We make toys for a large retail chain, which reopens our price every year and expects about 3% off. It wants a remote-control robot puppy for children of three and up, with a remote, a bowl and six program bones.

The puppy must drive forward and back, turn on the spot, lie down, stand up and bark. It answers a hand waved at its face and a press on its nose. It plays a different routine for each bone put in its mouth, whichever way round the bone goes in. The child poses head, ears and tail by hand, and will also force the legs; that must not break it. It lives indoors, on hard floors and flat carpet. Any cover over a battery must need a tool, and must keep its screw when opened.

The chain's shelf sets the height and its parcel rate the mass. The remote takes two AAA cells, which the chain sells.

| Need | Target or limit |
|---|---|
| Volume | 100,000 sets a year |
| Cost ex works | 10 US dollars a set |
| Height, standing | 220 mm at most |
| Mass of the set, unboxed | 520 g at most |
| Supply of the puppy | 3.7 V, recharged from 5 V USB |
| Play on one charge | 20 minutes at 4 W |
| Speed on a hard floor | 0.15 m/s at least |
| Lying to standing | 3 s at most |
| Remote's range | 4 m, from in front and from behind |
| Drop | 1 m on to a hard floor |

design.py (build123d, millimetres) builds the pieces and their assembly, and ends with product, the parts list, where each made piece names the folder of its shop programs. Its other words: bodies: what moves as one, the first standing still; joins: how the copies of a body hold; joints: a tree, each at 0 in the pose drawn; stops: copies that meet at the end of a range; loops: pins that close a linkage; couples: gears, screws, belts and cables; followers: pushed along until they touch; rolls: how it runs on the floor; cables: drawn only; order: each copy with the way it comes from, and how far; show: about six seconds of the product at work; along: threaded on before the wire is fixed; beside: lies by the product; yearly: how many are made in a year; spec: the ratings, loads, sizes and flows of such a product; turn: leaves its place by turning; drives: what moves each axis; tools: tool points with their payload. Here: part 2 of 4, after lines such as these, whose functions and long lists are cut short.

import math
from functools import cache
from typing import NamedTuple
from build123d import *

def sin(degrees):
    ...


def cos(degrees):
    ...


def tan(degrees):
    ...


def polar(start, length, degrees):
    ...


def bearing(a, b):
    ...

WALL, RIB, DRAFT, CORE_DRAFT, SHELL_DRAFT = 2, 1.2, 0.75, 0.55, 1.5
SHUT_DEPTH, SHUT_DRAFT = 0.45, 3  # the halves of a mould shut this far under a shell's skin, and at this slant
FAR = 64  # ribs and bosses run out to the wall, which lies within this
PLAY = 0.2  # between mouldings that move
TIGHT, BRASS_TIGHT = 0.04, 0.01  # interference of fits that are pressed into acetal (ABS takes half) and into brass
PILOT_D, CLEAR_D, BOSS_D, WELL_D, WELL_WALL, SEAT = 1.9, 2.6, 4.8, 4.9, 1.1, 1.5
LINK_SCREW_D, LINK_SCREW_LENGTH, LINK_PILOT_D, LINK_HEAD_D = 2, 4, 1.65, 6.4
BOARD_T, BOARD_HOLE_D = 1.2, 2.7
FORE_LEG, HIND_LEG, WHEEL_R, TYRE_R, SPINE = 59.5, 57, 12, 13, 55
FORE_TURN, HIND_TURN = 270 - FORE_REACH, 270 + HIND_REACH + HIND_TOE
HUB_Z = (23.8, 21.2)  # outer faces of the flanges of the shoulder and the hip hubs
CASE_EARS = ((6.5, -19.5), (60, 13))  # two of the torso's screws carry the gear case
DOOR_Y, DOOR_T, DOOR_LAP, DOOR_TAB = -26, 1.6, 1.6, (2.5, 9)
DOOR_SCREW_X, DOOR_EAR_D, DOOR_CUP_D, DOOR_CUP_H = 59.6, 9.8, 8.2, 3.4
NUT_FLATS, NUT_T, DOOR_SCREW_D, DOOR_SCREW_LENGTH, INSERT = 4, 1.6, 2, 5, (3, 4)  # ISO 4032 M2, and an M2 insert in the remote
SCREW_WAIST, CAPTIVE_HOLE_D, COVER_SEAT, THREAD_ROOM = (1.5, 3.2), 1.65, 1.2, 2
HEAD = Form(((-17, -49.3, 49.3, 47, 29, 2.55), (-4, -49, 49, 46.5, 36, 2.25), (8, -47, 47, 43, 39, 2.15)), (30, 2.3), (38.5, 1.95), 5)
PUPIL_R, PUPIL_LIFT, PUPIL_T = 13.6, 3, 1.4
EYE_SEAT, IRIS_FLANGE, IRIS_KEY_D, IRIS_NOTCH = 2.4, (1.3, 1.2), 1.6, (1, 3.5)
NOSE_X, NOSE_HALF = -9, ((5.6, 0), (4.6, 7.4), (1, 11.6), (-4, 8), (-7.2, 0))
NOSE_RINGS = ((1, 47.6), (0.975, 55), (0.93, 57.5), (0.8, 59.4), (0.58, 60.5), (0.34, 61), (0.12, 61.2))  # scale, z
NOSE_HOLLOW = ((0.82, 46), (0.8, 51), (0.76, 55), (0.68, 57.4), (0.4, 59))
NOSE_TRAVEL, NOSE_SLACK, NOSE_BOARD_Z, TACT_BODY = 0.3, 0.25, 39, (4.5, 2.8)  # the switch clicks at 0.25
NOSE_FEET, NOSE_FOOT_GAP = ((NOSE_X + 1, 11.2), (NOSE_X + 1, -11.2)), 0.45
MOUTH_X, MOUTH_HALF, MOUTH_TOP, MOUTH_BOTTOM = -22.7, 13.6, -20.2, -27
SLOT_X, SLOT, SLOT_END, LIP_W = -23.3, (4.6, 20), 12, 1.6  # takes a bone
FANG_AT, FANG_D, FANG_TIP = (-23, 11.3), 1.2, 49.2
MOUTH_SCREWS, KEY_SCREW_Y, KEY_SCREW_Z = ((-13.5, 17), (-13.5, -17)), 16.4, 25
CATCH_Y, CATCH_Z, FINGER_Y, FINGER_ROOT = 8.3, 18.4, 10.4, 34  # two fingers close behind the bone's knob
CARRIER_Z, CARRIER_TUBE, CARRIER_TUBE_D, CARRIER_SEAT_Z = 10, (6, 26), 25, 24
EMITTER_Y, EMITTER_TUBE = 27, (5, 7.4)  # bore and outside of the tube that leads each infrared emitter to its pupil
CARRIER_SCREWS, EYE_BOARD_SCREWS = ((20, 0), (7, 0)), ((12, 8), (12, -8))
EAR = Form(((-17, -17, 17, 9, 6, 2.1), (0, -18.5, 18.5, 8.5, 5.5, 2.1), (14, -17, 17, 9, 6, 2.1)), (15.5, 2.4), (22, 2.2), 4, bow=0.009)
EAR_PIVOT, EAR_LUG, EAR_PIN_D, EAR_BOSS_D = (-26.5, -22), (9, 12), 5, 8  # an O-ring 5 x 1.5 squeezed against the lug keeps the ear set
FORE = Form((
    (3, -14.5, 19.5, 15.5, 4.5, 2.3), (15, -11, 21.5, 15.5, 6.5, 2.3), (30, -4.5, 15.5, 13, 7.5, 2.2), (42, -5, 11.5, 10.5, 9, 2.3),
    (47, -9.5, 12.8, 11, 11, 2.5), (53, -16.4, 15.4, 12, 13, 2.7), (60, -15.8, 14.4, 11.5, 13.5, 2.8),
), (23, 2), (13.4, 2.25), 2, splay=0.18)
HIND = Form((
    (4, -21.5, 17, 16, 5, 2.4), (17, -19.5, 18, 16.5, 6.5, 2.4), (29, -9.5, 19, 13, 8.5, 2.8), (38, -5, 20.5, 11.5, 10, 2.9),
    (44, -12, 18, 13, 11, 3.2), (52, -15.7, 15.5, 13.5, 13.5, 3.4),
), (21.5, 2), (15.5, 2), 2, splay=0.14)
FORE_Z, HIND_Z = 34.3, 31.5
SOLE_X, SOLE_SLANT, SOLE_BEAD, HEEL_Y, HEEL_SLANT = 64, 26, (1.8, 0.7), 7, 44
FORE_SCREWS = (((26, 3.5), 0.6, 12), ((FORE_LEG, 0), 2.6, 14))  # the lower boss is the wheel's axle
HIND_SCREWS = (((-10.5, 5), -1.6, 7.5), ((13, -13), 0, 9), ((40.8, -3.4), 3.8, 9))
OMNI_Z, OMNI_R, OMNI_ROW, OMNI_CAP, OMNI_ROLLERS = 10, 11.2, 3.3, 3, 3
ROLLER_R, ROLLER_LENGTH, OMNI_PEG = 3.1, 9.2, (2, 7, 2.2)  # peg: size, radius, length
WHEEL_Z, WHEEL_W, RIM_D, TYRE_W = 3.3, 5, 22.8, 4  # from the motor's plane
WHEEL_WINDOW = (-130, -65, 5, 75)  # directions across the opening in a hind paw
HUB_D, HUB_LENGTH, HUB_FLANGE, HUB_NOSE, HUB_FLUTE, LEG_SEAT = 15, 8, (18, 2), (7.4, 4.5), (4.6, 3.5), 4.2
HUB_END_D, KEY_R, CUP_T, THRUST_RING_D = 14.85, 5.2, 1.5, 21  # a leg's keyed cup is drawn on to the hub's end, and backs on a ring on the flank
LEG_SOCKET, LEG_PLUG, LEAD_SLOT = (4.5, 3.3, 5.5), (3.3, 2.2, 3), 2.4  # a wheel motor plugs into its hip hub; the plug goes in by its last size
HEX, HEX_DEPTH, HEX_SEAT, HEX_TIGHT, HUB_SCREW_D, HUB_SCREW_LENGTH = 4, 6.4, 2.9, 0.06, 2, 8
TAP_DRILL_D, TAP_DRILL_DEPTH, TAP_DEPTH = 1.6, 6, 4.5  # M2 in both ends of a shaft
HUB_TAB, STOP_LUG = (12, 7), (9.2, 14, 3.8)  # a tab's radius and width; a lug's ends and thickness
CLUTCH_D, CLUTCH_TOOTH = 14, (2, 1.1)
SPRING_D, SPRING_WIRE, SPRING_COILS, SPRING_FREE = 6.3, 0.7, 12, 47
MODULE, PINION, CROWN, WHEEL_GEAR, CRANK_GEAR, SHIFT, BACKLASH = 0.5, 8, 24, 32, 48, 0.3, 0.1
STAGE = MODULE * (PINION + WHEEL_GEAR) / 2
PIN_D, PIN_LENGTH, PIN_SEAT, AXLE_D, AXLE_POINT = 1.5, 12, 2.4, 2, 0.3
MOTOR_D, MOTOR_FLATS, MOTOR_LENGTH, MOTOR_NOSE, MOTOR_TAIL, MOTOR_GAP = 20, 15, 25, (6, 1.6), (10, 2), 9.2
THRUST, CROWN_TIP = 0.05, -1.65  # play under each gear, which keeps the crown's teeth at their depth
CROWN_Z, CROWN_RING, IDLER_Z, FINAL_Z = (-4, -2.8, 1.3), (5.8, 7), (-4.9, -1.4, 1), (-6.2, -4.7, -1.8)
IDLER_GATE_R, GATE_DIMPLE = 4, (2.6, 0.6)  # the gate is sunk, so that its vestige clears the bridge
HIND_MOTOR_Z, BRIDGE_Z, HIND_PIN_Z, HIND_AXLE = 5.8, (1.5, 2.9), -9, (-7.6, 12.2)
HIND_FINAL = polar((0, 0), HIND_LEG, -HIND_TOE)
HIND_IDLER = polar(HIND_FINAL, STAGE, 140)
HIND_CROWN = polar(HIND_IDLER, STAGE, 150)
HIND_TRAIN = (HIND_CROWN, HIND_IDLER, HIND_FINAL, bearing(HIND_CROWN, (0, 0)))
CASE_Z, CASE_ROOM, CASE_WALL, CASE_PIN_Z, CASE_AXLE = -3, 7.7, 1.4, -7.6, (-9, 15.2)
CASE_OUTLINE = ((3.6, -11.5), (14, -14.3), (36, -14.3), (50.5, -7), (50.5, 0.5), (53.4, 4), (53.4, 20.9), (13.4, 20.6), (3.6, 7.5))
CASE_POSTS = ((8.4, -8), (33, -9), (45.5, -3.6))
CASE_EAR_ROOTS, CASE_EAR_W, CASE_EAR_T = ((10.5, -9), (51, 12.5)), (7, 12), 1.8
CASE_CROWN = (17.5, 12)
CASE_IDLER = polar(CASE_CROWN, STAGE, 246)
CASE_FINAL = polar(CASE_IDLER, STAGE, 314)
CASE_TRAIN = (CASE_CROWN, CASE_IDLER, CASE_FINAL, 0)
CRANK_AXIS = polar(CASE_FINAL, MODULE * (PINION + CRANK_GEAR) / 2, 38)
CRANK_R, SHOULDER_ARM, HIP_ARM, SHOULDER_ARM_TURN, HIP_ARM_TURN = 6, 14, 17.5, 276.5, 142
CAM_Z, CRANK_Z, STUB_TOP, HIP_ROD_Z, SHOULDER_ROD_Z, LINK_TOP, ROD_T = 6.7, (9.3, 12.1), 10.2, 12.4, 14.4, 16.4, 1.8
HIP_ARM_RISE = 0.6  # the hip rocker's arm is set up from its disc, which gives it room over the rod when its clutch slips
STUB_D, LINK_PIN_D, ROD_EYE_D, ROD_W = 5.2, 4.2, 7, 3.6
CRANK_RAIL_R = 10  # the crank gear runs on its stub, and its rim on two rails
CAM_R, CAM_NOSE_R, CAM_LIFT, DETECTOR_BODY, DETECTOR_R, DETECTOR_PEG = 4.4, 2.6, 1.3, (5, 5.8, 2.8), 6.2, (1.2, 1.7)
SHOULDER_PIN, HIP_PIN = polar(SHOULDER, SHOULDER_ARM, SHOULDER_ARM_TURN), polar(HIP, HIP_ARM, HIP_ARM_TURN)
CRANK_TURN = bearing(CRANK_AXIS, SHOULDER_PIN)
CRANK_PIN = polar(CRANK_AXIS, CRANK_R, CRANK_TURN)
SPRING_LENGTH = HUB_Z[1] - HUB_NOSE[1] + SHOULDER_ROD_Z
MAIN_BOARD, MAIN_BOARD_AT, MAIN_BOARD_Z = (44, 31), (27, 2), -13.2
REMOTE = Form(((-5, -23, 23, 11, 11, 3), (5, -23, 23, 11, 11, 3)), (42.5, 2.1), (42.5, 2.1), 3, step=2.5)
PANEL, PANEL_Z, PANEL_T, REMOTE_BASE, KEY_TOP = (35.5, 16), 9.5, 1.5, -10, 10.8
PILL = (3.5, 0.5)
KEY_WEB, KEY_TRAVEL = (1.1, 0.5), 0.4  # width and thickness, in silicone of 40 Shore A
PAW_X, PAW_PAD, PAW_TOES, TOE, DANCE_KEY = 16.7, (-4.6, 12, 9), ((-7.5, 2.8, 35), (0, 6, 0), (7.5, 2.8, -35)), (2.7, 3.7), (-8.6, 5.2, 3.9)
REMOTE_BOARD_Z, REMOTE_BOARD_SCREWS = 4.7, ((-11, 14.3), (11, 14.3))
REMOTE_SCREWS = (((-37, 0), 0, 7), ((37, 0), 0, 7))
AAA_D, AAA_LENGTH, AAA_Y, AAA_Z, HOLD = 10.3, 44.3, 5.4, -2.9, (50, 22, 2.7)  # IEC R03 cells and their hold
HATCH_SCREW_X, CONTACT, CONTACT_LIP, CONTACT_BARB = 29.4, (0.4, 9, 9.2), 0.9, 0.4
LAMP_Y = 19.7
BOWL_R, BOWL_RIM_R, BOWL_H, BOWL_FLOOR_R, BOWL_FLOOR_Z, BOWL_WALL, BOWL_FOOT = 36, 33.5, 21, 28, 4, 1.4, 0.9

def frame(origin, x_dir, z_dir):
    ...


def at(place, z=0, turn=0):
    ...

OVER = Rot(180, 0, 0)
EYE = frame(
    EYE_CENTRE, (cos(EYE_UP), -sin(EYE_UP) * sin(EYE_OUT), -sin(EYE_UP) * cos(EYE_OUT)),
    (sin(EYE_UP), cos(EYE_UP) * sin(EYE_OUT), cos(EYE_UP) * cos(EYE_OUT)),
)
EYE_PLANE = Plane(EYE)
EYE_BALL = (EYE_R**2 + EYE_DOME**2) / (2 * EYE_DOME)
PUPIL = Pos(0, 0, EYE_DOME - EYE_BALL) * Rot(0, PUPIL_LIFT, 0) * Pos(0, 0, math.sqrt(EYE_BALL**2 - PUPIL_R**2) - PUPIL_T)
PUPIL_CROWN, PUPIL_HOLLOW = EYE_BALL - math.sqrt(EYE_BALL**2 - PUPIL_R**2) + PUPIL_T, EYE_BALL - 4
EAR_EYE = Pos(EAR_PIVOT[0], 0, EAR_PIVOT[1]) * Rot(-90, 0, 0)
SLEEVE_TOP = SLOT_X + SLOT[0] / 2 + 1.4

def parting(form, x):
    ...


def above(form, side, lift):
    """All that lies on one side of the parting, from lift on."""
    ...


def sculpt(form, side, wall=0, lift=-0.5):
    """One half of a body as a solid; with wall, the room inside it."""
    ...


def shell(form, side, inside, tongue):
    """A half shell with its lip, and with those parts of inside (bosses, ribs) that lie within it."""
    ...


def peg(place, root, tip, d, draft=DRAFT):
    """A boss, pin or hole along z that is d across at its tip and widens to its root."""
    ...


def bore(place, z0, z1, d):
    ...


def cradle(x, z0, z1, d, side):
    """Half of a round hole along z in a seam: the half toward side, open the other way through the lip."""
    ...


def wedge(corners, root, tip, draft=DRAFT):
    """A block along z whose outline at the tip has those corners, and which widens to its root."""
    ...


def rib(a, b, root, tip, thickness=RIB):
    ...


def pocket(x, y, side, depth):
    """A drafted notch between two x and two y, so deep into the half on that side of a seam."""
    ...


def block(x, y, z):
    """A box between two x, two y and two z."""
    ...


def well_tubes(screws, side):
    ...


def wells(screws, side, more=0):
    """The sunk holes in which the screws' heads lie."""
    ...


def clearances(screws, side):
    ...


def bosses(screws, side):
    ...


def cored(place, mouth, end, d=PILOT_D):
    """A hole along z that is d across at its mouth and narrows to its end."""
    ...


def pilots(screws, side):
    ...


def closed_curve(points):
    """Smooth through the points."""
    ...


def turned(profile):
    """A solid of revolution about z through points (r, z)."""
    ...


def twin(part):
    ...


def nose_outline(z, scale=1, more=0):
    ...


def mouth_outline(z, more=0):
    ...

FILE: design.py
def make_pupil():
    """A window of black plastic that passes the gesture sensor's infrared and stops the lamps' light."""
    with BuildPart() as pupil:
        with BuildSketch(Plane.XZ):
            with BuildLine():
                Polyline((PUPIL_R, PUPIL_T), (PUPIL_R, 0), (PUPIL_R - 2.5, 0))
                RadiusArc((0, PUPIL_CROWN - WALL), (PUPIL_R - 2.5, 0), PUPIL_HOLLOW)
                Line((0, PUPIL_CROWN - WALL), (0, PUPIL_CROWN))
                RadiusArc((0, PUPIL_CROWN), (PUPIL_R, PUPIL_T), EYE_BALL)
            make_face()
        revolve(axis=Axis.Z)
    return pupil.part


CARRIER_WELLS = [(place, CARRIER_SEAT_Z, 0) for place in CARRIER_SCREWS]


def make_eye_carrier():
    """A light tube to each eye; inside it a narrow one, shut from the board to the pupil, keeps the emitter's light off the iris"""
    x, y = CARRIER_TUBE
    top = CARRIER_Z + SEAT
    with BuildPart() as tube:
        add(peg((x, y), top, 42, CARRIER_TUBE_D))
        split(bisect_by=EYE_PLANE.offset(-EYE_SEAT - IRIS_FLANGE[1] - PLAY), keep=Keep.BOTTOM)
    light = peg((x, y), 42, CARRIER_Z - 1, CARRIER_TUBE_D - 2.8) - rib((x, y - 14), (x, y + 14), CARRIER_Z - 1, 37, 1)
    with BuildPart() as narrow:
        add(peg((x, EMITTER_Y), CARRIER_Z - 0.5, 40, EMITTER_TUBE[1]))
        add(EYE * PUPIL * Pos(0, 0, PUPIL_CROWN - WALL - PUPIL_HOLLOW) * Rot(0, 90, 0) * Solid.make_sphere(PUPIL_HOLLOW - 0.3), mode=Mode.INTERSECT)
    with BuildPart() as carrier:
        with BuildSketch(Plane.XY.offset(CARRIER_Z)):
            with Locations((x, 0)):
                SlotCenterToCenter(2 * y, CARRIER_TUBE_D + 2.4, rotation=90)
            with Locations(CARRIER_SCREWS[0]):
                Circle(6)
        extrude(amount=SEAT)
        add([tube.part, twin(tube.part)])
        add(
            [
                peg(place, top, CARRIER_SEAT_Z, WELL_D + 2 * WELL_WALL) for place in CARRIER_SCREWS
            ] + [peg(place, top, top + 5, BOSS_D) for place in EYE_BOARD_SCREWS]
        )
        add([peg(place, CARRIER_Z, CARRIER_Z - 0.6, BOSS_D) for place in EYE_BOARD_SCREWS])
        add([
            light, light.mirror(Plane.XZ), *wells(CARRIER_WELLS, -1), *clearances(CARRIER_WELLS, -1),
            *(cored(place, CARRIER_Z - 0.7, top + 4) for place in EYE_BOARD_SCREWS),
        ], mode=Mode.SUBTRACT)
        add([narrow.part, twin(narrow.part)])
        add([peg((x, side * EMITTER_Y), 42, CARRIER_Z - 1, EMITTER_TUBE[0], CORE_DRAFT) for side in (1, -1)], mode=Mode.SUBTRACT)
    return carrier.part


TACT_TOP = NOSE_BOARD_Z + BOARD_T + TACT_BODY[1]


def make_nose():
    """An opal cap that gathers infrared for the receiver under it. Its stem presses the switch home; under a harder push, two feet land on the board."""
    base = NOSE_RINGS[0][1]
    with BuildPart() as nose:
        for rings in (NOSE_RINGS[:2], NOSE_RINGS[1:]):
            loft([nose_outline(z, scale) for scale, z in rings])
        extrude(nose_outline(base, more=1.3), amount=RIB, dir=(0, 0, -1))
        loft([nose_outline(z, scale) for scale, z in NOSE_HOLLOW], ruled=True, mode=Mode.SUBTRACT)
        add(peg((NOSE_X, 0), 59.4, TACT_TOP + NOSE_TRAVEL + 0.6, 2.6))
        add([peg(place, base - RIB / 2, NOSE_BOARD_Z + BOARD_T + NOSE_FOOT_GAP, 2.4) for place in NOSE_FEET])
    return nose.part


KEY_BOARD = frame((SLEEVE_TOP + 0.2, 0, 0), (0, 0, 1), (1, 0, 0))


def bone_slot():
    with BuildPart() as slot:
        with BuildSketch(Plane.XY.offset(SLOT_END)):
            with Locations((SLOT_X, 0)):
                RectangleRounded(SLOT[0] - 0.3, SLOT[1], 1.9)
        extrude(amount=FAR - SLOT_END, taper=-0.5)
    return slot.part


UPRIGHT = frame((0, 0, 0), (0, 0, 1), (1, 0, 0))


def finger_windows():
    """They leave each side wall of the throat as a springy finger, with a 30 degree lead-in to its catch."""
    inner, outer, tip = CATCH_Y - 1, FINGER_Y + 2, CATCH_Z - 1.2
    corners = [
        (SLOT_END - 0.1, inner), (FINGER_ROOT, inner), (FINGER_ROOT, FINGER_Y), (CATCH_Z + 0.6 + (FINGER_Y - CATCH_Y) / tan(30), FINGER_Y),
        (CATCH_Z + 0.6, CATCH_Y), (CATCH_Z, CATCH_Y), (tip, FINGER_Y), (tip, outer), (SLOT_END - 0.1, outer),
    ]
    return [UPRIGHT * wedge([(z, side * y) for z, y in corners], MOUTH_X + way * 5, MOUTH_X, CORE_DRAFT) for side in (1, -1) for way in (1, -1)]


def bone_way():
    """The slot, less the strips in which the fingers lie."""
    return bone_slot() - [block((-40, 0), (side * (CATCH_Y - 0.9), side * 20), (0, FINGER_ROOT - 0.1)) for side in (1, -1)]


def make_mouth_insert():
    """A grey throat with two fangs; it guides a bone under the three sensors of the key board, and clicks shut behind its knob."""
    half, low = SLOT[1] / 2 + 1.6, 2 * SLOT_X - SLEEVE_TOP
    with BuildPart() as lips:
        extrude(mouth_outline(43.5, LIP_W), amount=14, dir=(0, 0, 1))
        add(Pos(0, 0, -0.3) * sculpt(HEAD, 1, WALL, -1.7), mode=Mode.INTERSECT)
    with BuildPart() as insert:
        sleeve = [(SLOT_END - 1.4, -half), (46, -half), (46, half), (SLOT_END - 1.4, half)]
        add([UPRIGHT * wedge(sleeve, MOUTH_X, tip) for tip in (SLEEVE_TOP, low)])
        add(lips.part)
        for side in (1, -1):
            ear = [
                (NOSE_BOARD_Z - SEAT, side * (half + 0.6)), (NOSE_BOARD_Z - 0.05, side * (half + 0.6)), (NOSE_BOARD_Z - 0.05, side * 20.5),
                (NOSE_BOARD_Z - SEAT, side * 20.5),
            ]
            add([
                UPRIGHT * wedge(ear, MOUTH_X, MOUTH_SCREWS[0][0] + 3.4, 0.5),
                block((MOUTH_X, MOUTH_X - 2), (side * (half - 1), side * 20.6), (NOSE_BOARD_Z - 4, NOSE_BOARD_Z + 0.1)),
            ])
            add([UPRIGHT * peg((KEY_SCREW_Z, side * KEY_SCREW_Y), MOUTH_X, tip, BOSS_D + 1.6) for tip in (SLEEVE_TOP + 0.2, low + 0.5)])
            arm = ((KEY_SCREW_Z, side * KEY_SCREW_Y), (NOSE_BOARD_Z - 1, side * KEY_SCREW_Y))
            add([UPRIGHT * rib(*arm, MOUTH_X, MOUTH_X + rise, 2.4) for rise in (2, -1.9)])
            add(UPRIGHT * bore((KEY_SCREW_Z, side * KEY_SCREW_Y), -40, 0, PILOT_D), mode=Mode.SUBTRACT)
            add(peg((FANG_AT[0], side * FANG_AT[1]), 45, FANG_TIP, FANG_D, 4))
        add([bone_way(), *finger_windows(), *(bore(place, 30, 45, CLEAR_D) for place in MOUTH_SCREWS)], mode=Mode.SUBTRACT)
    return insert.part


def make_outer_ear():
    """Cemented to the inner half along a stepped lip, over one cross rib."""
    with BuildPart() as ear:
        add(shell(EAR, 1, rib((0, -25), (0, 25), FAR, 3), tongue=False))
    return ear.part


def ear_eye():
    return EAR_EYE * peg((0, 0), 60, -EAR_LUG[1] / 2 - 0.25, EAR_PIN_D + PLAY, CORE_DRAFT)


def make_inner_ear():
    """Its hollow lug reaches into the head and turns on a pin there; both ears are alike."""
    (x, z), (wide, thick), signs = EAR_PIVOT, EAR_LUG, ((-1, -1), (1, -1), (1, 1), (-1, 1))
    with BuildPart() as lug:
        add(wedge([(x + a * wide / 2, b * thick / 2) for a, b in signs], z + 20, z, CORE_DRAFT))
        add(EAR_EYE * bore((0, 0), -thick / 2, thick / 2, wide - 0.04))
        add(ear_eye(), mode=Mode.SUBTRACT)
        add([sculpt(EAR, -1, WALL / 2, -1.7), above(EAR, 1, -1)], mode=Mode.SUBTRACT)
    with BuildPart() as ear:
        add(shell(EAR, -1, rib((0, -25), (0, 25), -FAR, -3), tongue=True))
        add(lug.part)
        add(wedge([(x + a * (wide / 2 - WALL), b * (thick / 2 - WALL)) for a, b in signs], z + 20, z + wide / 2, CORE_DRAFT), mode=Mode.SUBTRACT)
    return ear.part


# Legs


def leg_hub(parting_z, hub_z):
    """Where a leg seats on its hub and where the hub ends, from the leg's parting."""
    return hub_z + LEG_SEAT - parting_z, hub_z + HUB_LENGTH - parting_z


FORE_HUB, HIND_HUB = leg_hub(FORE_Z, HUB_Z[0]), leg_hub(HIND_Z, HUB_Z[1])
FORE_HUB_SCREW, HIND_HUB_SCREW = (((0, 0), FORE_HUB[1] + CUP_T, 0),), (((0, 0), HIND_HUB[1] + CUP_T, 0),)
LEAD_R = HUB_FLUTE[1] + 0.05 + LEG_SOCKET[1] / 2


def hub_socket(seat, end):
    """The hollow of a leg's cup, with two keys for the hub's flutes and the hole for its screw."""
    r = HUB_END_D / 2 + 0.02
    cup = turned([(0, seat - 1), (r + 0.05, seat - 1), (r, end - 0.45), (r - 0.45, end), (0, end)])
    keys = [rib((s * KEY_R, 0), (s * HUB_D, 0), end + 1, seat - 2, HUB_FLUTE[0] - 0.05) for s in (1, -1)]
    return cup - keys + bore((0, 0), end - 1, end + CUP_T + 1, HUB_SCREW_D + 0.4)


def plug_window(end):
    wide, thick = (size / 2 + 0.3 for size in LEG_PLUG[:2])
    return block((-wide, wide), (-LEAD_R - thick, thick - LEAD_R), (end - 1, end + CUP_T + 1))


def under_sole(side, rise=0):
    """All beyond the opening in a forepaw, which turns up at the heel to clear the floor when the dog lies."""
    lean = SHELL_DRAFT if rise else -SHUT_DRAFT
    sole, heel = (
        at((SOLE_X - y * tan(SOLE_SLANT), y), parting(FORE, SOLE_X), slant) * Rot(0, side * lean, 0) * block((-rise, 30), (-40, 40), (-40, 40))
        for y, slant in ((0, SOLE_SLANT), (HEEL_Y, HEEL_SLANT))
    )
    return sole + heel


def sole_bead(side):
    """The lip round the opening in a forepaw."""
    wide, proud = SOLE_BEAD
    return (sculpt(FORE, side, -proud, 0) & under_sole(side, wide + 0.4)) - sculpt(FORE, side, SHUT_DEPTH, -1.7)


@cache
def make_left_fore_outer():
    """The shoulder's screw lies in a well in its crown; its lower boss is the omni wheel's axle."""
    wheel_face = OMNI_Z + OMNI_ROW + OMNI_CAP + PLAY
    with BuildPart() as leg:
        add(shell(
            FORE, 1, [*well_tubes(FORE_HUB_SCREW, 1), *bosses(FORE_SCREWS, 1), peg((FORE_LEG, 0), FAR, wheel_face, BOSS_D + 2.4)], tongue=False,
        ))
        add(sole_bead(1))
        add([under_sole(1), *wells(FORE_HUB_SCREW, 1), *clearances(FORE_HUB_SCREW, 1), *pilots(FORE_SCREWS, 1)], mode=Mode.SUBTRACT)
    return leg.part


@cache
def make_left_fore_inner():
    """Keyed on the hub; two screws from this side close the leg."""
    seat, end = FORE_HUB
    wheel_face = OMNI_Z - OMNI_ROW - OMNI_CAP - PLAY
    with BuildPart() as leg:
        add(shell(
            FORE, -1,
            [
                peg((0, 0), -FAR, end + CUP_T, HUB_D + 3), *well_tubes(FORE_SCREWS[:1], -1),
                peg((FORE_LEG, 0), -FAR, wheel_face, WELL_D + 2 * WELL_WALL),
            ],
            tongue=True,
        ))
        add([peg((0, 0), end - 0.4, seat, THRUST_RING_D), sole_bead(-1)])
        add([under_sole(-1), hub_socket(seat, end), bore((FORE_LEG, 0), FORE_SCREWS[1][1], 6, BOSS_D + 0.15)], mode=Mode.SUBTRACT)
        add(wells(FORE_SCREWS, -1) + clearances(FORE_SCREWS, -1), mode=Mode.SUBTRACT)
    return leg.part


def make_right_fore_outer():
    return twin(make_left_fore_outer())


def make_right_fore_inner():
    return twin(make_left_fore_inner())


def motor_place(train):
    """The middle of the motor's front face; z along its shaft, x toward the crown gear's disc."""
    crown, _, _, way = train
    return frame((*polar(crown, MOTOR_GAP, way), 0), (0, 0, -1), (-cos(way), -sin(way), 0))


def motor_cradles(train, root, half_width):
    crown, _, _, way = train
    middles = [polar(crown, MOTOR_GAP + along, way) for along in (-0.4, MOTOR_LENGTH + 0.4)]
    return [rib(polar(p, half_width, way - 90), polar(p, half_width, way + 90), root, 0, 2.4) for p in middles]


def motor_room(train):
    flat, rear = MOTOR_FLATS / 2 + 0.1, -MOTOR_LENGTH - 0.1
    ends = Rot(90, 0, 0) * wedge([(0, 0.2), (-flat, 0.1), (-flat, rear), (0, rear - 0.1), (flat, rear), (flat, 0.1)], -20, 20, 0)
    body = bore((0, 0), 1, rear - 1, MOTOR_D + PLAY) & ends
    return motor_place(train) * (body + bore((0, 0), 0, 2, MOTOR_NOSE[0] + 0.1) + bore((0, 0), -20, -MOTOR_LENGTH - 2.1, MOTOR_TAIL[0] + 0.1))


def wheel_slot(side):
    inner = HIND_MOTOR_Z + WHEEL_Z
    if side < 0:
        return peg(HIND_FINAL, inner + 8, inner - 0.6, 2 * TYRE_R + 0.8)
    window = wedge([HIND_FINAL, *(polar(HIND_FINAL, 20, way) for way in WHEEL_WINDOW)], 0, inner + WHEEL_W + 0.6)
    return peg(HIND_FINAL, 0, inner + WHEEL_W + 0.6, 2 * TYRE_R + 0.8) + window - bore(HIND_FINAL, -1, 30, 7)


@cache
def make_left_hind_outer():
    """The two halves of a hind leg are also the case of its wheel's drive"""
    drive = Pos(0, 0, HIND_MOTOR_Z)
    inside = [
        *motor_cradles(HIND_TRAIN, FAR, 6.4), peg(HIND_CROWN, FAR, HIND_PIN_Z + PIN_LENGTH + 0.1, 3),
        peg(HIND_FINAL, FAR, WHEEL_Z + WHEEL_W + PLAY, 5),
    ]
    inside = [drive * solid for solid in inside]
    with BuildPart() as leg:
        add(shell(HIND, 1, [*inside, *well_tubes(HIND_HUB_SCREW, 1), *bosses(HIND_SCREWS, 1)], tongue=False))
        add([
            *wells(HIND_HUB_SCREW, 1), *clearances(HIND_HUB_SCREW, 1), *pilots(HIND_SCREWS, 1), wheel_slot(1), drive * motor_room(HIND_TRAIN),
        ], mode=Mode.SUBTRACT)
        add(drive * cored(HIND_FINAL, WHEEL_Z + WHEEL_W, HIND_AXLE[1] + PLAY, AXLE_D + 0.2), mode=Mode.SUBTRACT)
    return leg.part


@cache
def make_left_hind_inner():
    """Keyed on the hub; it holds the gears' pins and half of the motor's cradle"""
    seat, end = HIND_HUB
    drive = Pos(0, 0, HIND_MOTOR_Z)
    inside = [*motor_cradles(HIND_TRAIN, -FAR, 6.4), *(peg(place, -FAR, z[0] - THRUST, 4) for place, z in zip(HIND_TRAIN, (CROWN_Z, IDLER_Z, FINAL_Z)))]
    inside = [drive * solid for solid in inside] + [peg((0, 0), -FAR, end + CUP_T, HUB_D + 3)]
    with BuildPart() as leg:
        add(shell(HIND, -1, [*(solid - drive * motor_room(HIND_TRAIN) for solid in inside), *well_tubes(HIND_SCREWS, -1)], tongue=True))
        add(peg((0, 0), end - 0.4, seat, THRUST_RING_D))
        add(hub_socket(seat, end) + plug_window(end), mode=Mode.SUBTRACT)
        add([*wells(HIND_SCREWS, -1), *clearances(HIND_SCREWS, -1), wheel_slot(-1)], mode=Mode.SUBTRACT)
        add(drive * peg(HIND_FINAL, 8, FINAL_Z[1] - 0.4, MODULE * WHEEL_GEAR + 1.3), mode=Mode.SUBTRACT)
        add([
            *(drive * bore(place, HIND_PIN_Z, 0, PIN_D - TIGHT / 2) for place in (HIND_CROWN, HIND_IDLER)),
            drive * bore(HIND_FINAL, HIND_AXLE[0] - PLAY, 0, AXLE_D + 0.15),
        ], mode=Mode.SUBTRACT)
    return leg.part


def make_right_hind_outer():
    return twin(make_left_hind_outer())


def make_right_hind_inner():
    return twin(make_left_hind_inner())


# Wheels


def roller_places(row):
    """The rollers of one row of an omni wheel, each with z along its pin; the rows are staggered."""
    first = 0 if row > 0 else 180 / OMNI_ROLLERS
    return [Rot(0, 0, first + 360 * k / OMNI_ROLLERS) * Pos(WHEEL_R - ROLLER_R, 0, row * OMNI_ROW) * Rot(90, 0, 0) for k in range(OMNI_ROLLERS)]


def roller_room():
    half, r = ROLLER_LENGTH / 2 + PLAY, ROLLER_R + 0.15
    return turned([
        (0, -PIN_LENGTH / 2 - 0.1), (PIN_D / 2 + 0.03, -PIN_LENGTH / 2 - 0.1), (PIN_D / 2 + 0.03, -half), (r - 0.6, -half), (r, -1.5), (r, 1.5),
        (r - 0.6, half), (PIN_D / 2 + 0.03, half), (PIN_D / 2 + 0.03, PIN_LENGTH / 2 + 0.1), (0, PIN_LENGTH / 2 + 0.1),
    ])


def omni_pegs(row):
    return [polar((0, 0), OMNI_PEG[1], (180 / OMNI_ROLLERS if row > 0 else 0) + 360 * k / OMNI_ROLLERS) for k in range(OMNI_ROLLERS)]


def make_omni_core():
    """Three rollers lie in each face."""
    with BuildPart() as core:
        add([peg((0, 0), 0, row * OMNI_ROW, 2 * OMNI_R) for row in (1, -1)])
        for row in (1, -1):
            add([place * roller_room() for place in roller_places(row)], mode=Mode.SUBTRACT)
            add([bore(place, row * 5, row * (OMNI_ROW - OMNI_PEG[2] - PLAY), OMNI_PEG[0] + PLAY) for place in omni_pegs(row)], mode=Mode.SUBTRACT)
        add(bore((0, 0), -5, 5, BOSS_D + 0.6), mode=Mode.SUBTRACT)
    return core.part


def make_omni_cap():
    """Closes over the pins of one row of rollers."""
    with BuildPart() as cap:
        add(peg((0, 0), OMNI_ROW, OMNI_ROW + OMNI_CAP, 2 * OMNI_R))
        fillet(cap.edges().filter_by(GeomType.CIRCLE).sort_by(Axis.Z)[-1], 1.8)
        for place in roller_places(1):
            add(place * roller_room(), mode=Mode.SUBTRACT)
            add(place * block((-2.4, 5), (0, 5), (-ROLLER_LENGTH / 2 - PLAY, ROLLER_LENGTH / 2 + PLAY)), mode=Mode.SUBTRACT)
        add([bore(place, OMNI_ROW, OMNI_ROW - OMNI_PEG[2], OMNI_PEG[0]) for place in omni_pegs(1)])
        add(bore((0, 0), 0, 10, BOSS_D + 0.7), mode=Mode.SUBTRACT)
    return cap.part


def make_roller():
    """A barrel whose tread lies on the wheel's circle."""
    half = ROLLER_LENGTH / 2
    end = ROLLER_R - WHEEL_R + math.sqrt(WHEEL_R**2 - half**2)
    with BuildPart() as roller:
        with BuildSketch(Plane.XZ):
            with BuildLine():
                ThreePointArc((end, -half), (ROLLER_R, 0), (end, half))
                Polyline((end, half), (PIN_D / 2 + 0.1, half), (PIN_D / 2 + 0.1, -half), (end, -half))
            make_face()
        revolve(axis=Axis.Z)
    return roller.part


def make_hind_wheel():
    """Pressed on its axle; a flange keeps the tyre on"""
    r, hole = RIM_D / 2, (AXLE_D - TIGHT) / 2
    with BuildPart() as wheel:
        add(turned([
            (hole, 0), (2.5, 0), (2.6, WHEEL_W - 1.4), (r - 1.4, WHEEL_W - 1.4), (r - 1.3, 0), (r - 0.06, 0), (r, TYRE_W), (r + 0.7, TYRE_W),
            (r + 0.7, WHEEL_W), (hole, WHEEL_W),
        ]))
    return wheel.part


def make_tyre():
    with BuildPart() as tyre:
        Cylinder(TYRE_R, TYRE_W)
        fillet(tyre.edges().filter_by(GeomType.CIRCLE), 0.8)
        Hole(RIM_D / 2 - 0.3)
    return tyre.part

# Gears; their teeth and plain bearings are greased


def gear_outline(teeth):
    """Involute teeth of full depth, the first on +x; pinions are shifted out and undercut, and wheels are shifted in and have the backlash."""
    shift, thinned, undercut = (SHIFT, 0, 1.5) if teeth == PINION else (-SHIFT, BACKLASH, 0)
    pitch = MODULE * teeth / 2
    base, tip, root = pitch * cos(20), pitch + MODULE * (1 + shift), pitch - MODULE * (1.25 - shift)
    start = max(base + 0.01, root + 0.1)

    def half_angle(r):
        pressure = math.acos(base / max(r, base))
        thickness = MODULE * (math.pi / 2 + 2 * shift * tan(20)) - thinned
        return math.degrees(thickness / (2 * pitch) + tan(20) - math.radians(20) - math.tan(pressure) + pressure)

    foot = half_angle(root) - undercut
    with BuildSketch() as outline:
        with BuildLine():
            for k in range(teeth):
                way = 360 * k / teeth
                radii = (start if undercut else root, (start + tip) / 2, tip)
                up, down = ([polar((0, 0), r, way + s * half_angle(r)) for r in radii] for s in (-1, 1))
                ThreePointArc(*up)
                Line(up[2], down[2])
                ThreePointArc(*down)
                gap = [polar((0, 0), root, way + foot), polar((0, 0), root, way + 360 / teeth - foot)]
                Polyline(*([down[0], *gap, polar((0, 0), start, way + 360 / teeth - half_angle(start))] if undercut else gap))
        make_face()
    return outline.face()


@cache
def toothed(teeth, z0, z1):
    return Solid.extrude(Pos(0, 0, z0) * gear_outline(teeth), (0, 0, z1 - z0))


def in_mesh(driver, turn, teeth, follower, follower_teeth):
    """How a gear must be turned for its gaps to meet its driver's teeth."""
    line = bearing(driver, follower)
    return line + 180 + 180 / follower_teeth - (turn - line) * teeth / follower_teeth


def train_places(train):
    """Crown gear, idler and final gear."""
    crown, idler, final, way = train
    first = way + 180 / CROWN
    second = in_mesh(crown, first, PINION, idler, WHEEL_GEAR)
    return at(crown, 0, first), at(idler, 0, second), at(final, 0, in_mesh(idler, second, PINION, final, WHEEL_GEAR))


def make_crown_gear():
    """Its face teeth meet the motor's pinion; its own pinion drives the idler."""
    back, root, top = CROWN_Z
    with BuildPart() as tooth:
        with BuildSketch(Plane.YZ.offset(CROWN_RING[0])):
            Polygon((-0.55, root - 0.1), (0.55, root - 0.1), (0.13, CROWN_TIP), (-0.13, CROWN_TIP), align=None)
        extrude(amount=CROWN_RING[1] - CROWN_RING[0] - 0.05)
    with BuildPart() as gear:
        add([bore((0, 0), back, root, 2 * CROWN_RING[1]), toothed(PINION, root, top)])
        with PolarLocations(0, CROWN):
            add(tooth.part)
        add(bore((0, 0), back, top, PIN_D + 0.1), mode=Mode.SUBTRACT)
    return gear.part


def make_idler_gear():
    low, middle, top = IDLER_Z
    with BuildPart() as gear:
        add([toothed(PINION, low, middle), toothed(WHEEL_GEAR, middle, top), bore((0, 0), top, CROWN_Z[2], 4)])
        add([bore((0, 0), low, CROWN_Z[2], PIN_D + 0.1), peg((IDLER_GATE_R, 0), top, top - GATE_DIMPLE[1], GATE_DIMPLE[0], 10)], mode=Mode.SUBTRACT)
    return gear.part


def make_final_gear():
    hub, low, top = FINAL_Z
    with BuildPart() as gear:
        add([toothed(WHEEL_GEAR, low, top), bore((0, 0), hub, low, 5)])
        add(bore((0, 0), hub, top, AXLE_D - TIGHT), mode=Mode.SUBTRACT)
    return gear.part


def make_gear_bridge():
    """Carries the idler's pin beside the wheel, between the crown gear's pin and the axle."""
    with BuildPart() as bridge:
        with BuildSketch():
            for a, b in ((HIND_CROWN, HIND_IDLER), (HIND_IDLER, HIND_FINAL)):
                with Locations(at(polar(a, STAGE / 2, bearing(a, b)), 0, bearing(a, b))):
                    SlotCenterToCenter(STAGE, 5.6)
            with Locations(HIND_CROWN, HIND_IDLER):
                Circle(PIN_D / 2 + 0.08, mode=Mode.SUBTRACT)
            with Locations(HIND_FINAL):
                Circle(AXLE_D / 2 + 0.1, mode=Mode.SUBTRACT)
        extrude(amount=(BRIDGE_Z[1] - BRIDGE_Z[0]) / 2, both=True)
    return bridge.part


def axle(z0, z1, d=AXLE_D):
    """Knurled wherever it is pressed into plastic."""
    with BuildPart() as pin:
        add(bore((0, 0), z0, z1, d))
        chamfer(pin.edges().filter_by(GeomType.CIRCLE), AXLE_POINT)
    return pin.part


def make_wheel_axle():
    return axle(*HIND_AXLE)


def make_gear_pin():
    return axle(0, PIN_LENGTH, PIN_D)


def make_output_axle():
    return axle(*CASE_AXLE)


# Posture drive


def case_section(z, inset):
    with BuildSketch() as outline:
        Polygon(*CASE_OUTLINE, align=None)
        fillet(outline.vertices(), 2.5)
        offset(amount=-inset)
    return Pos(0, 0, z) * outline.face()


def motor_window(side):
    """The motor's can stands through the top wall."""
    x, y = polar(CASE_CROWN, MOTOR_GAP, 0)
    return pocket((x - 0.3, x + MOTOR_LENGTH + 0.3), (y + 7, y + MOTOR_D), side, MOTOR_FLATS / 2 - 0.4)


def case_half(side):
    """Floor, wall, motor cradles and pin bosses of one half; z from the motor's plane."""
    floor, outer = side * CASE_ROOM, side * (CASE_ROOM + CASE_WALL)
    stops = [z[0] - THRUST for z in (CROWN_Z, IDLER_Z, FINAL_Z)] if side < 0 else [CROWN_Z[2] + PLAY] * 3
    with BuildPart() as half:
        loft([case_section(0, 0), case_section(outer, abs(outer) * tan(DRAFT))])
        loft([case_section(0, RIB), case_section(floor, RIB + CASE_ROOM * tan(DRAFT))], mode=Mode.SUBTRACT)
        add([peg(place, floor, stop, 4.4 if side > 0 else 4) for place, stop in zip(CASE_TRAIN, stops)])
        add([wall & block((0, 53), (0, 20), (-20, 20)) for wall in motor_cradles(CASE_TRAIN, floor, 8)])
        add([motor_room(CASE_TRAIN), motor_window(side)], mode=Mode.SUBTRACT)
        add([
            bore(place, 0, CASE_PIN_Z if side < 0 else CASE_PIN_Z + PIN_LENGTH + 1, PIN_D + (0.16 if side > 0 else -TIGHT / 2))
            for place in (CASE_CROWN, CASE_IDLER)
        ], mode=Mode.SUBTRACT)
    return half.part


def make_gear_case():
    """Its posts take the cover's screws at one end, and the main board's at the other; the output axle runs through its floor, on to the anvil."""
    outer = -CASE_ROOM - CASE_WALL
    with BuildPart() as case:
        add(case_half(-1))
        add([peg(place, -CASE_ROOM, CASE_ROOM, BOSS_D) for place in CASE_POSTS])
        add([peg(place, outer, MAIN_BOARD_Z - CASE_Z, BOSS_D) for place in (*CASE_POSTS, CASE_CROWN)])
        add([cored(place, *ends) for place in CASE_POSTS for ends in ((CASE_ROOM + 0.1, 0.4), (MAIN_BOARD_Z - CASE_Z - 0.1, -4))], mode=Mode.SUBTRACT)
        add(bore(CASE_FINAL, outer, 0, AXLE_D + 0.12), mode=Mode.SUBTRACT)
    return case.part


DETECTORS = [at(CRANK_AXIS, CASE_ROOM + CASE_WALL, way) * Pos(DETECTOR_R, 0, 0) for way in (180, 0)]
DETECTOR_PEGS = [(DETECTOR_BODY[0] / 2, side * DETECTOR_PEG[1]) for side in (1, -1)]


def output_bore():
    return peg(CASE_FINAL, 0, CRANK_Z[0] - CASE_Z, AXLE_D + 0.12, CORE_DRAFT)


def case_ears():
    with BuildSketch() as ears:
        for ear, root in zip(CASE_EARS, CASE_EAR_ROOTS):
            way, (tip_w, root_w) = bearing(root, ear), CASE_EAR_W
            Polygon(
                *(polar(p, wide / 2, way + s) for p, wide, s in ((root, root_w, -90), (ear, tip_w, -90), (ear, tip_w, 90), (root, root_w, 90))),
                align=None,
            )
            with Locations(ear):
                Circle(tip_w / 2)
    return ears.sketch


def crank_rails():
    """Two arcs between the posture switches, on which the crank gear's rim runs when the rods try to tilt it."""
    low, top = CASE_ROOM + CASE_WALL, CRANK_Z[0] - CASE_Z - 0.1
    ring = peg((0, 0), low, top, 2 * CRANK_RAIL_R + RIB) - peg((0, 0), top + 1, low - 1, 2 * CRANK_RAIL_R - RIB - 0.1)
    gap = DETECTOR_BODY[1] / 2 + 0.5
    return at(CRANK_AXIS) * (ring - wedge([(-15, -gap), (15, -gap), (15, gap), (-15, gap)], top + 1, low - 1))


def make_gear_cover():
    """Outside it carries the crank gear's stub and rails, and the two posture switches."""
    outer = CASE_ROOM + CASE_WALL
    with BuildPart() as cover:
        add(case_half(1))
        extrude(Pos(0, 0, outer - CASE_EAR_T) * (case_ears() - case_section(0, RIB / 2)), amount=CASE_EAR_T, dir=(0, 0, 1))
        add([peg(place, CASE_ROOM, CASE_ROOM - 2, BOSS_D + 2.2) - peg(place, 0, CASE_ROOM, BOSS_D + PLAY) for place in CASE_POSTS])
        add([peg(CRANK_AXIS, outer, STUB_TOP - CASE_Z, STUB_D, CORE_DRAFT), peg(CASE_FINAL, outer, CRANK_Z[0] - CASE_Z - PLAY, 4.6)])
        add([bore(CRANK_AXIS, outer, CAM_Z - CASE_Z - PLAY, STUB_D + 1.6), crank_rails()])
        add([bore(place, 0, 20, CLEAR_D) for place in CASE_POSTS + CASE_EARS], mode=Mode.SUBTRACT)
        add([output_bore(), cored(CRANK_AXIS, STUB_TOP - CASE_Z + 0.1, outer - 0.5, LINK_PILOT_D)], mode=Mode.SUBTRACT)
        add([place * bore(spot, -CASE_WALL - 0.1, 1, DETECTOR_PEG[0] + 0.1) for place in DETECTORS for spot in DETECTOR_PEGS], mode=Mode.SUBTRACT)
    return cover.part


def make_crank_gear():
    """The crank pin stands on +x; the cam beneath presses one switch when the dog lies and the other when it stands."""
    low, top = CRANK_Z
    nose = (CAM_R + CAM_LIFT - CAM_NOSE_R, 0)
    flank = math.degrees(math.acos((CAM_R - CAM_NOSE_R) / nose[0]))
    with BuildPart() as gear:
        with BuildSketch(at((0, 0), CAM_Z, 180 - CRANK_TURN)):
            with BuildLine():
                heel, tip = (
                    [polar(centre, r, way) for way in (flank, middle, -flank)] for centre, r, middle in (((0, 0), CAM_R, 180), (nose, CAM_NOSE_R, 0))
                )
                ThreePointArc(*heel)
                Line(heel[2], tip[2])
                ThreePointArc(*tip)
                Line(tip[0], heel[0])
            make_face()
        extrude(amount=low - CAM_Z)
        add([toothed(CRANK_GEAR, low, top), bore((CRANK_R, 0), top, LINK_TOP, LINK_PIN_D)])
        add([
            bore((0, 0), 0, top, STUB_D + PLAY), bore((0, 0), STUB_TOP - 0.1, top, LINK_HEAD_D + 0.4),
            bore((CRANK_R, 0), low + 1.2, LINK_TOP, LINK_PILOT_D),
        ], mode=Mode.SUBTRACT)
    return gear.part


def rod(length, pinned):
    with BuildPart() as link:
        with BuildSketch():
            with Locations((0, 0), (length, 0)):
                Circle(ROD_EYE_D / 2)
            Rectangle(length, ROD_W, align=(Align.MIN, Align.CENTER))
        extrude(amount=ROD_T)
        if pinned:
            add(bore((length, 0), 0, LINK_TOP + HIP_ARM_RISE - HIP_ROD_Z, LINK_PIN_D))
        add([bore((0, 0), 0, 5, LINK_PIN_D + PLAY), bore((length, 0), 0, 5, LINK_PILOT_D if pinned else LINK_PIN_D + PLAY)], mode=Mode.SUBTRACT)
    return link.part


def make_shoulder_rod():
    return rod(math.dist(CRANK_PIN, SHOULDER_PIN), False)


def make_hip_rod():
    """Its pin turns in the hip rocker."""
    return rod(math.dist(CRANK_PIN, HIP_PIN), True)


def clutch_teeth(z, turn, more=0):
    """Four ridges that point down from z."""
    wide, high = CLUTCH_TOOTH
    with BuildPart() as teeth:
        with BuildSketch(Plane.YZ.offset(4.4 - more)):
            Polygon((-wide / 2 - more, z), (-wide / 5 - more, z - high - more), (wide / 5 + more, z - high - more), (wide / 2 + more, z), align=None)
        extrude(amount=2.7 + 4 * more)
    return [Rot(0, 0, turn + 45 + 90 * k) * teeth.part for k in range(4)]


def rocker(length, low, high, hub_z, leg_turn, pinned, rise=0):
    """Turns freely on its shaft; a spring holds its notches on the hub's ridges, which slip in silicone grease when a leg is forced."""
    face = hub_z - HUB_FLANGE[1]
    with BuildPart() as arm:
        with BuildSketch(Plane.XY.offset(low)):
            Circle(CLUTCH_D / 2 + 0.1)
        with BuildSketch(Plane.XY.offset(low + rise)):
            with Locations((length / 2, 0)):
                SlotCenterToCenter(length, ROD_EYE_D)
        extrude(amount=high - low)
        add(peg((0, 0), high, face, CLUTCH_D - 0.2))
        if pinned:
            add(bore((length, 0), high, LINK_TOP, LINK_PIN_D))
        add([
            peg((0, 0), face, high, CLUTCH_D - 4.2), bore((0, 0), 0, face, HEX / cos(30) + PLAY),
            bore((length, 0), 0, face, LINK_PILOT_D if pinned else LINK_PIN_D + PLAY),
        ], mode=Mode.SUBTRACT)
        add(clutch_teeth(face, leg_turn, 0.02), mode=Mode.SUBTRACT)
    return arm.part


def make_shoulder_rocker():
    return rocker(SHOULDER_ARM, SPRING_LENGTH + HUB_NOSE[1] - HUB_Z[0], SHOULDER_ROD_Z - PLAY, HUB_Z[0], FORE_TURN - SHOULDER_ARM_TURN, True)


def make_hip_rocker():
    return rocker(HIP_ARM, SHOULDER_ROD_Z, SHOULDER_ROD_Z + ROD_T, HUB_Z[1], HIND_TURN - HIP_ARM_TURN, False, HIP_ARM_RISE)


def make_hub():
    """Pressed on its shaft, where it keeps the clutch's spring shut in; its fluted journal turns in the torso and keys the leg."""
    (wide, root), (flange_d, flange_t), (nose_d, nose_length), r = HUB_FLUTE, HUB_FLANGE, HUB_NOSE, HUB_END_D / 2
    with BuildPart() as hub:
        add(turned([
            (0, HUB_LENGTH), (r - 0.5, HUB_LENGTH), (r, HUB_LENGTH - 0.5), (HUB_D / 2, 0), (flange_d / 2, 0), (flange_d / 2, -flange_t),
            (nose_d / 2, -flange_t), (nose_d / 2, -nose_length), (0, -nose_length),
        ]))
        add(clutch_teeth(-flange_t, 0))
        add(block((-FAR, -HUB_D / 2), (-HUB_TAB[1] / 2, HUB_TAB[1] / 2), (-flange_t, 0)) & bore((0, 0), -flange_t, 0, 2 * HUB_TAB[0]))
        flutes = ((0, 0, root, wide), (HUB_LENGTH - LEG_SOCKET[2] - 0.1, 90, root, wide), (-flange_t, 90, nose_d / 2 + PLAY, LEAD_SLOT))
        for start, turn, inner, across in flutes:
            with BuildSketch(Plane.XY.offset(start)):
                with PolarLocations(inner + 4, 2, turn):
                    Rectangle(8, across)
            extrude(amount=HUB_LENGTH - start, taper=-CORE_DRAFT, mode=Mode.SUBTRACT)
        for z, flats in ((-nose_length, HEX + 0.1), (HEX_DEPTH - HEX_SEAT, HEX - HEX_TIGHT), (HEX_DEPTH, HEX - HEX_TIGHT)):
            with BuildSketch(Plane.XY.offset(z)):
                RegularPolygon(flats / 2, 6, major_radius=False)
        loft(ruled=True, mode=Mode.SUBTRACT)
        add(bore((0, 0), HEX_DEPTH, HUB_LENGTH, HUB_SCREW_D + PLAY), mode=Mode.SUBTRACT)
    return hub.part


def cross_shaft(hub_z):
    with BuildPart() as shaft:
        with BuildSketch():
            RegularPolygon(HEX / 2, 6, major_radius=False)
        extrude(amount=hub_z + HEX_DEPTH, both=True)
        for end in (Rot(), OVER):
            r, point = TAP_DRILL_D / 2, TAP_DRILL_DEPTH + TAP_DRILL_D / 2 * tan(31)
            tapped = turned([(0, 0), (HUB_SCREW_D / 2, 0), (HUB_SCREW_D / 2, -TAP_DEPTH), (r, -TAP_DEPTH), (r, -TAP_DRILL_DEPTH), (0, -point)])
            add(end * Pos(0, 0, hub_z + HEX_DEPTH) * tapped, mode=Mode.SUBTRACT)
    return shaft.part


def make_shoulder_shaft():
    return cross_shaft(HUB_Z[0])


def make_hip_shaft():
    return cross_shaft(HUB_Z[1])


def make_clutch_spring():
    with BuildPart() as spring:
        Cylinder(SPRING_D / 2, SPRING_LENGTH, align=(Align.CENTER, Align.CENTER, Align.MIN))
        Hole(SPRING_D / 2 - SPRING_WIRE)
    return spring.part


# Circuit boards, bare

MAIN_BOARD_HOLES = [(x - MAIN_BOARD_AT[0], MAIN_BOARD_AT[1] - y) for x, y in CASE_POSTS[:2]]
MAIN_BOARD_OUTLINE = [(x * MAIN_BOARD[0] / 2, y * MAIN_BOARD[1] / 2) for x, y in ((-1, -1), (1, -1), (1, 1), (-0.9, 1), (-1, 0.86))]
EYE_BOARD_OUTLINE = [(-6, -35), (17, -35), (17, 35), (-6, 35)]
NOSE_BOARD_OUTLINE = [(-16.4, -20.5), (-10.5, -20.5), (-4, -11), (-4, 11), (-10.5, 20.5), (-16.4, 20.5)]
KEY_BOARD_OUTLINE = [(17, -20), (29, -20), (33, -11), (43.2, -11), (43.2, 11), (33, 11), (29, 20), (17, 20)]
KEY_BOARD_HOLES = [(KEY_SCREW_Z, side * KEY_SCREW_Y) for side in (1, -1)]
REMOTE_BOARD_OUTLINE = [(-30, -7), (-22, -13.5), (22, -13.5), (30, -7), (30, 9), (15, 18), (-15, 18), (-30, 9)]


def board(corners, holes):
    with BuildPart() as bare:
        with BuildSketch():
            Polygon(*corners, align=None)
            with Locations(*holes):
                Circle(BOARD_HOLE_D / 2, mode=Mode.SUBTRACT)
        extrude(amount=BOARD_T, dir=(0, 0, 1))
    return bare.part


def make_main_board():
    return board(MAIN_BOARD_OUTLINE, MAIN_BOARD_HOLES)


def make_eye_board():
    return board(EYE_BOARD_OUTLINE, EYE_BOARD_SCREWS)


def make_nose_board():
    return board(NOSE_BOARD_OUTLINE, MOUTH_SCREWS)


def make_key_board():
    return board(KEY_BOARD_OUTLINE, KEY_BOARD_HOLES)


def make_remote_board():
    return board(REMOTE_BOARD_OUTLINE, REMOTE_BOARD_SCREWS)


# Remote

KEYS = [*((side * PAW_X + x, y) for side in (-1, 1) for x, y, _ in (*PAW_TOES, (0, PAW_PAD[0], 0))), (0, DANCE_KEY[0])]
KEYPAD_T = PANEL_Z - PANEL_T - REMOTE_BOARD_Z - BOARD_T
INSERT_Z = REMOTE_BASE + DOOR_CUP_H + THREAD_ROOM
CONTACT_PLACES = [at((side * HOLD[0] / 2, y), AAA_Z, 90 + side * 90) for y in (AAA_Y, -AAA_Y) for side in (1, -1)]


def key_outlines(more=0):
    """Two paw prints of four keys, and the oval key between them."""
    y, wide, high = PAW_PAD
    with BuildSketch() as keys:
        for side in (-1, 1):
            pad = [(0, 0.5), (0.27, 0.27), (0.5, -0.2), (0.3, -0.47), (0, -0.42), (-0.3, -0.47), (-0.5, -0.2), (-0.27, 0.27)]
            add(closed_curve([(side * PAW_X + u * (wide + 2 * more), y + v * (high + 2 * more)) for u, v in pad]))
            with Locations(*(at((side * PAW_X + u, v), 0, turn) for u, v, turn in PAW_TOES)):
                Ellipse(TOE[0] + more, TOE[1] + more)
        with Locations((0, DANCE_KEY[0])):
            Ellipse(DANCE_KEY[1] + more, DANCE_KEY[2] + more)
    return keys.sketch


def lamp_seat(side):
    return wedge([(-3.2, LAMP_Y - 1), (3.2, LAMP_Y - 1), (3.2, 25), (-3.2, 25)], side * 15, 0)


def lamp_notch(side):
    return Rot(-90, 0, 0) * (cradle(0, LAMP_Y - 3, LAMP_Y + 7, 3.2, -side) + cradle(0, LAMP_Y - 0.1, LAMP_Y + 1.1, 4, -side))


def panel_recess(lower=0):
    with BuildPart() as recess:
        with BuildSketch(Plane.XY.offset(PANEL_Z - lower)):
            Ellipse(PANEL[0] + lower, PANEL[1] + lower)
        with BuildSketch(Plane.XY.offset(PANEL_Z + 3)):
            Ellipse(PANEL[0] + lower + 3, PANEL[1] + lower + 3)
        loft()
    return recess.part


def make_remote_top():
    """An oval shell with a sunk panel, through which the keys stand."""
    inside = [block((-50, 50), (-25, 25), (PANEL_Z - PANEL_T, 15)), lamp_seat(1), *bosses(REMOTE_SCREWS, 1)]
    with BuildPart() as top:
        add(shell(REMOTE, 1, inside, tongue=False))
        add([panel_recess(), lamp_notch(1), *pilots(REMOTE_SCREWS, 1)], mode=Mode.SUBTRACT)
        extrude(Pos(0, 0, PANEL_Z - PANEL_T) * key_outlines(PLAY), amount=3, dir=(0, 0, 1), mode=Mode.SUBTRACT)
    return top.part


def hatch_outline(more=0):
    with BuildSketch() as outline:
        RectangleRounded(HOLD[0] + 2.4 + 2 * more, HOLD[1] + 2.4 + 2 * more, 3)
        with Locations((HATCH_SCREW_X - 3, 0)):
            SlotCenterToCenter(6, 8 + 2 * more)
    return Pos(0, 0, REMOTE_BASE) * outline.face()


def hold(more=0):
    """The room for the cells, open below."""
    x, y = HOLD[0] / 2 + more, HOLD[1] / 2 + more
    return wedge([(-x, -y), (x, -y), (x, y), (-x, y)], -15, HOLD[2] + more, CORE_DRAFT)


def hatch_catch():
    """The pocket behind the shell's wall into which the hatch hooks."""
    return block((-HOLD[0] / 2 - 4.2, -HOLD[0] / 2 + 1), (-1.9, 1.9), (REMOTE_BASE + DOOR_T - 0.3, HOLD[2] + 2))


def contact_grooves():
    """A post in each corner of the hold, grooved for the edge of a contact's plate."""
    thick, wide, high = CONTACT
    edge, low, top = AAA_Y + wide / 2, HOLD[2] - high, HOLD[2] + 0.5
    x, y = HOLD[0] / 2, edge - CONTACT_LIP
    post = wedge([(x - 1.8, y), (x + 0.6, y), (x + 0.6, HOLD[1] / 2 + 0.6), (x - 1.8, HOLD[1] / 2 + 0.6)], top, low, CORE_DRAFT)
    post -= wedge([(x - thick - 0.1, y - 1), (x + 0.2, y - 1), (x + 0.2, edge + 0.1), (x - thick - 0.1, edge + 0.1)], low - 1, top + 1, CORE_DRAFT)
    return [Rot(0, 0, turn) * solid for solid in (post, post.mirror(Plane.XZ)) for turn in (0, 180)]


def make_remote_bottom():
    """The cells lie behind a hatch, whose captive screw goes into a brass insert"""
    ledge = REMOTE_BASE + DOOR_T
    inside = [hold(RIB), block((-50, 50), (-25, 25), (-15, ledge + RIB)), peg((HATCH_SCREW_X, 0), -15, 0.8, WELL_D + 4.4), lamp_seat(-1)]
    inside += [*well_tubes(REMOTE_SCREWS, -1), *(peg(place, -15, REMOTE_BOARD_Z, BOSS_D) for place in REMOTE_BOARD_SCREWS)]
    inside += [rib((-22, y), (22, y), HOLD[2] + 0.5, REMOTE_BOARD_Z) for y in (-9, 0, 9)]
    with BuildPart() as bottom:
        add(shell(REMOTE, -1, inside, tongue=True))
        split(bisect_by=Plane.XY.offset(REMOTE_BASE))
        extrude(hatch_outline(PLAY), amount=DOOR_T, dir=(0, 0, 1), mode=Mode.SUBTRACT)
        add([hold(), lamp_notch(-1), *wells(REMOTE_SCREWS, -1), *clearances(REMOTE_SCREWS, -1)], mode=Mode.SUBTRACT)
        add(contact_grooves())
        add([
            peg((HATCH_SCREW_X, 0), -15, REMOTE_BASE + DOOR_CUP_H, 7.4), bore((HATCH_SCREW_X, 0), -15, INSERT_Z, INSERT[0] + 0.6),
            bore((HATCH_SCREW_X, 0), -15, INSERT_Z + INSERT[1] + PLAY, INSERT[0]),
        ], mode=Mode.SUBTRACT)
        add(
            [cored(place, REMOTE_BOARD_Z + 0.1, -4) for place in REMOTE_BOARD_SCREWS] + [
                place * block((0, RIB), (-1.1, 1.1), (0, 10)) for place in CONTACT_PLACES
            ],
            mode=Mode.SUBTRACT,
        )
        add(hatch_catch(), mode=Mode.SUBTRACT)
    return bottom.part


def make_remote_hatch():
    """Its hook runs on as a rib between the cells"""
    ledge = REMOTE_BASE + DOOR_T
    with BuildPart() as hatch:
        extrude(hatch_outline(), amount=DOOR_T, dir=(0, 0, 1))
        add([
            peg((HATCH_SCREW_X, 0), ledge, REMOTE_BASE + DOOR_CUP_H, 7.1),
            block((-HOLD[0] / 2 - 3.6, -HOLD[0] / 2 + 8), (-1.7, 1.7), (ledge - 0.2, ledge + 1.7)),
        ])
        add([
            peg((HATCH_SCREW_X, 0), REMOTE_BASE, REMOTE_BASE + DOOR_CUP_H - COVER_SEAT, WELL_D), bore((HATCH_SCREW_X, 0), -15, 0, CAPTIVE_HOLE_D),
        ], mode=Mode.SUBTRACT)
    return hatch.part


def make_keypad():
    """Each key stands on a thin web; its stem is moulded on to a carbon pill, which bridges a comb on the board."""
    with BuildPart() as pad:
        with BuildSketch() as mat:
            with Locations((0, -1)):
                Rectangle(59, 26)
            for y, radius in ((-14, 13), (12, 9)):
                fillet([corner for corner in mat.vertices() if (abs(corner.X), corner.Y) == (29.5, y)], radius)
            with Locations((0, 9)):
                RectangleRounded(11, 22, 2, mode=Mode.SUBTRACT)
        extrude(amount=KEYPAD_T)
        extrude(key_outlines(KEY_WEB[0]), amount=KEYPAD_T - KEY_WEB[1], dir=(0, 0, 1), mode=Mode.SUBTRACT)
        extrude(Pos(0, 0, KEYPAD_T) * key_outlines(), amount=KEY_TOP - PANEL_Z + PANEL_T, dir=(0, 0, 1))
        fillet(pad.edges().group_by(Axis.Z)[-1], 0.6)
        add([bore(place, KEY_TRAVEL + PILL[1], KEYPAD_T, PILL[0]) for place in KEYS])
    return pad.part


# Bowl and bones


def make_bowl():
    """Double walled, and open beneath."""
    w, inner = BOWL_WALL, BOWL_RIM_R - 2 * BOWL_WALL - 1.1
    with BuildPart() as bowl:
        with BuildSketch(Plane.XZ) as section:
            with BuildLine():
                Polyline((0, BOWL_FLOOR_Z), (BOWL_FLOOR_R + w, BOWL_FLOOR_Z), (inner + w, BOWL_H - w), (BOWL_RIM_R - w, BOWL_H - w))
                ThreePointArc((BOWL_RIM_R - w, BOWL_H - w), (BOWL_R - w - 0.8, BOWL_H / 2), (BOWL_R - w, 0))
                Line((BOWL_R - w, 0), (BOWL_R, 0))
                ThreePointArc((BOWL_R, 0), (BOWL_R - 0.8, BOWL_H / 2), (BOWL_RIM_R - 0.3, BOWL_H))
                Polyline(
                    (BOWL_RIM_R - 0.3, BOWL_H), (inner + 0.2, BOWL_H), (BOWL_FLOOR_R, BOWL_FLOOR_Z + w), (0, BOWL_FLOOR_Z + w), (0, BOWL_FLOOR_Z),
                )
            make_face()
            fillet(section.vertices().group_by(Axis.Y)[-1], 1.6)
            fillet(section.vertices().sort_by(Axis.X)[-1], BOWL_FOOT)
            fillet([v for v in section.vertices() if abs(v.X - BOWL_FLOOR_R - w) < 0.01], 2.4)
            fillet([v for v in section.vertices() if abs(v.X - BOWL_FLOOR_R) < 0.01], 1)
        revolve(axis=Axis.Z)
    return bowl.part
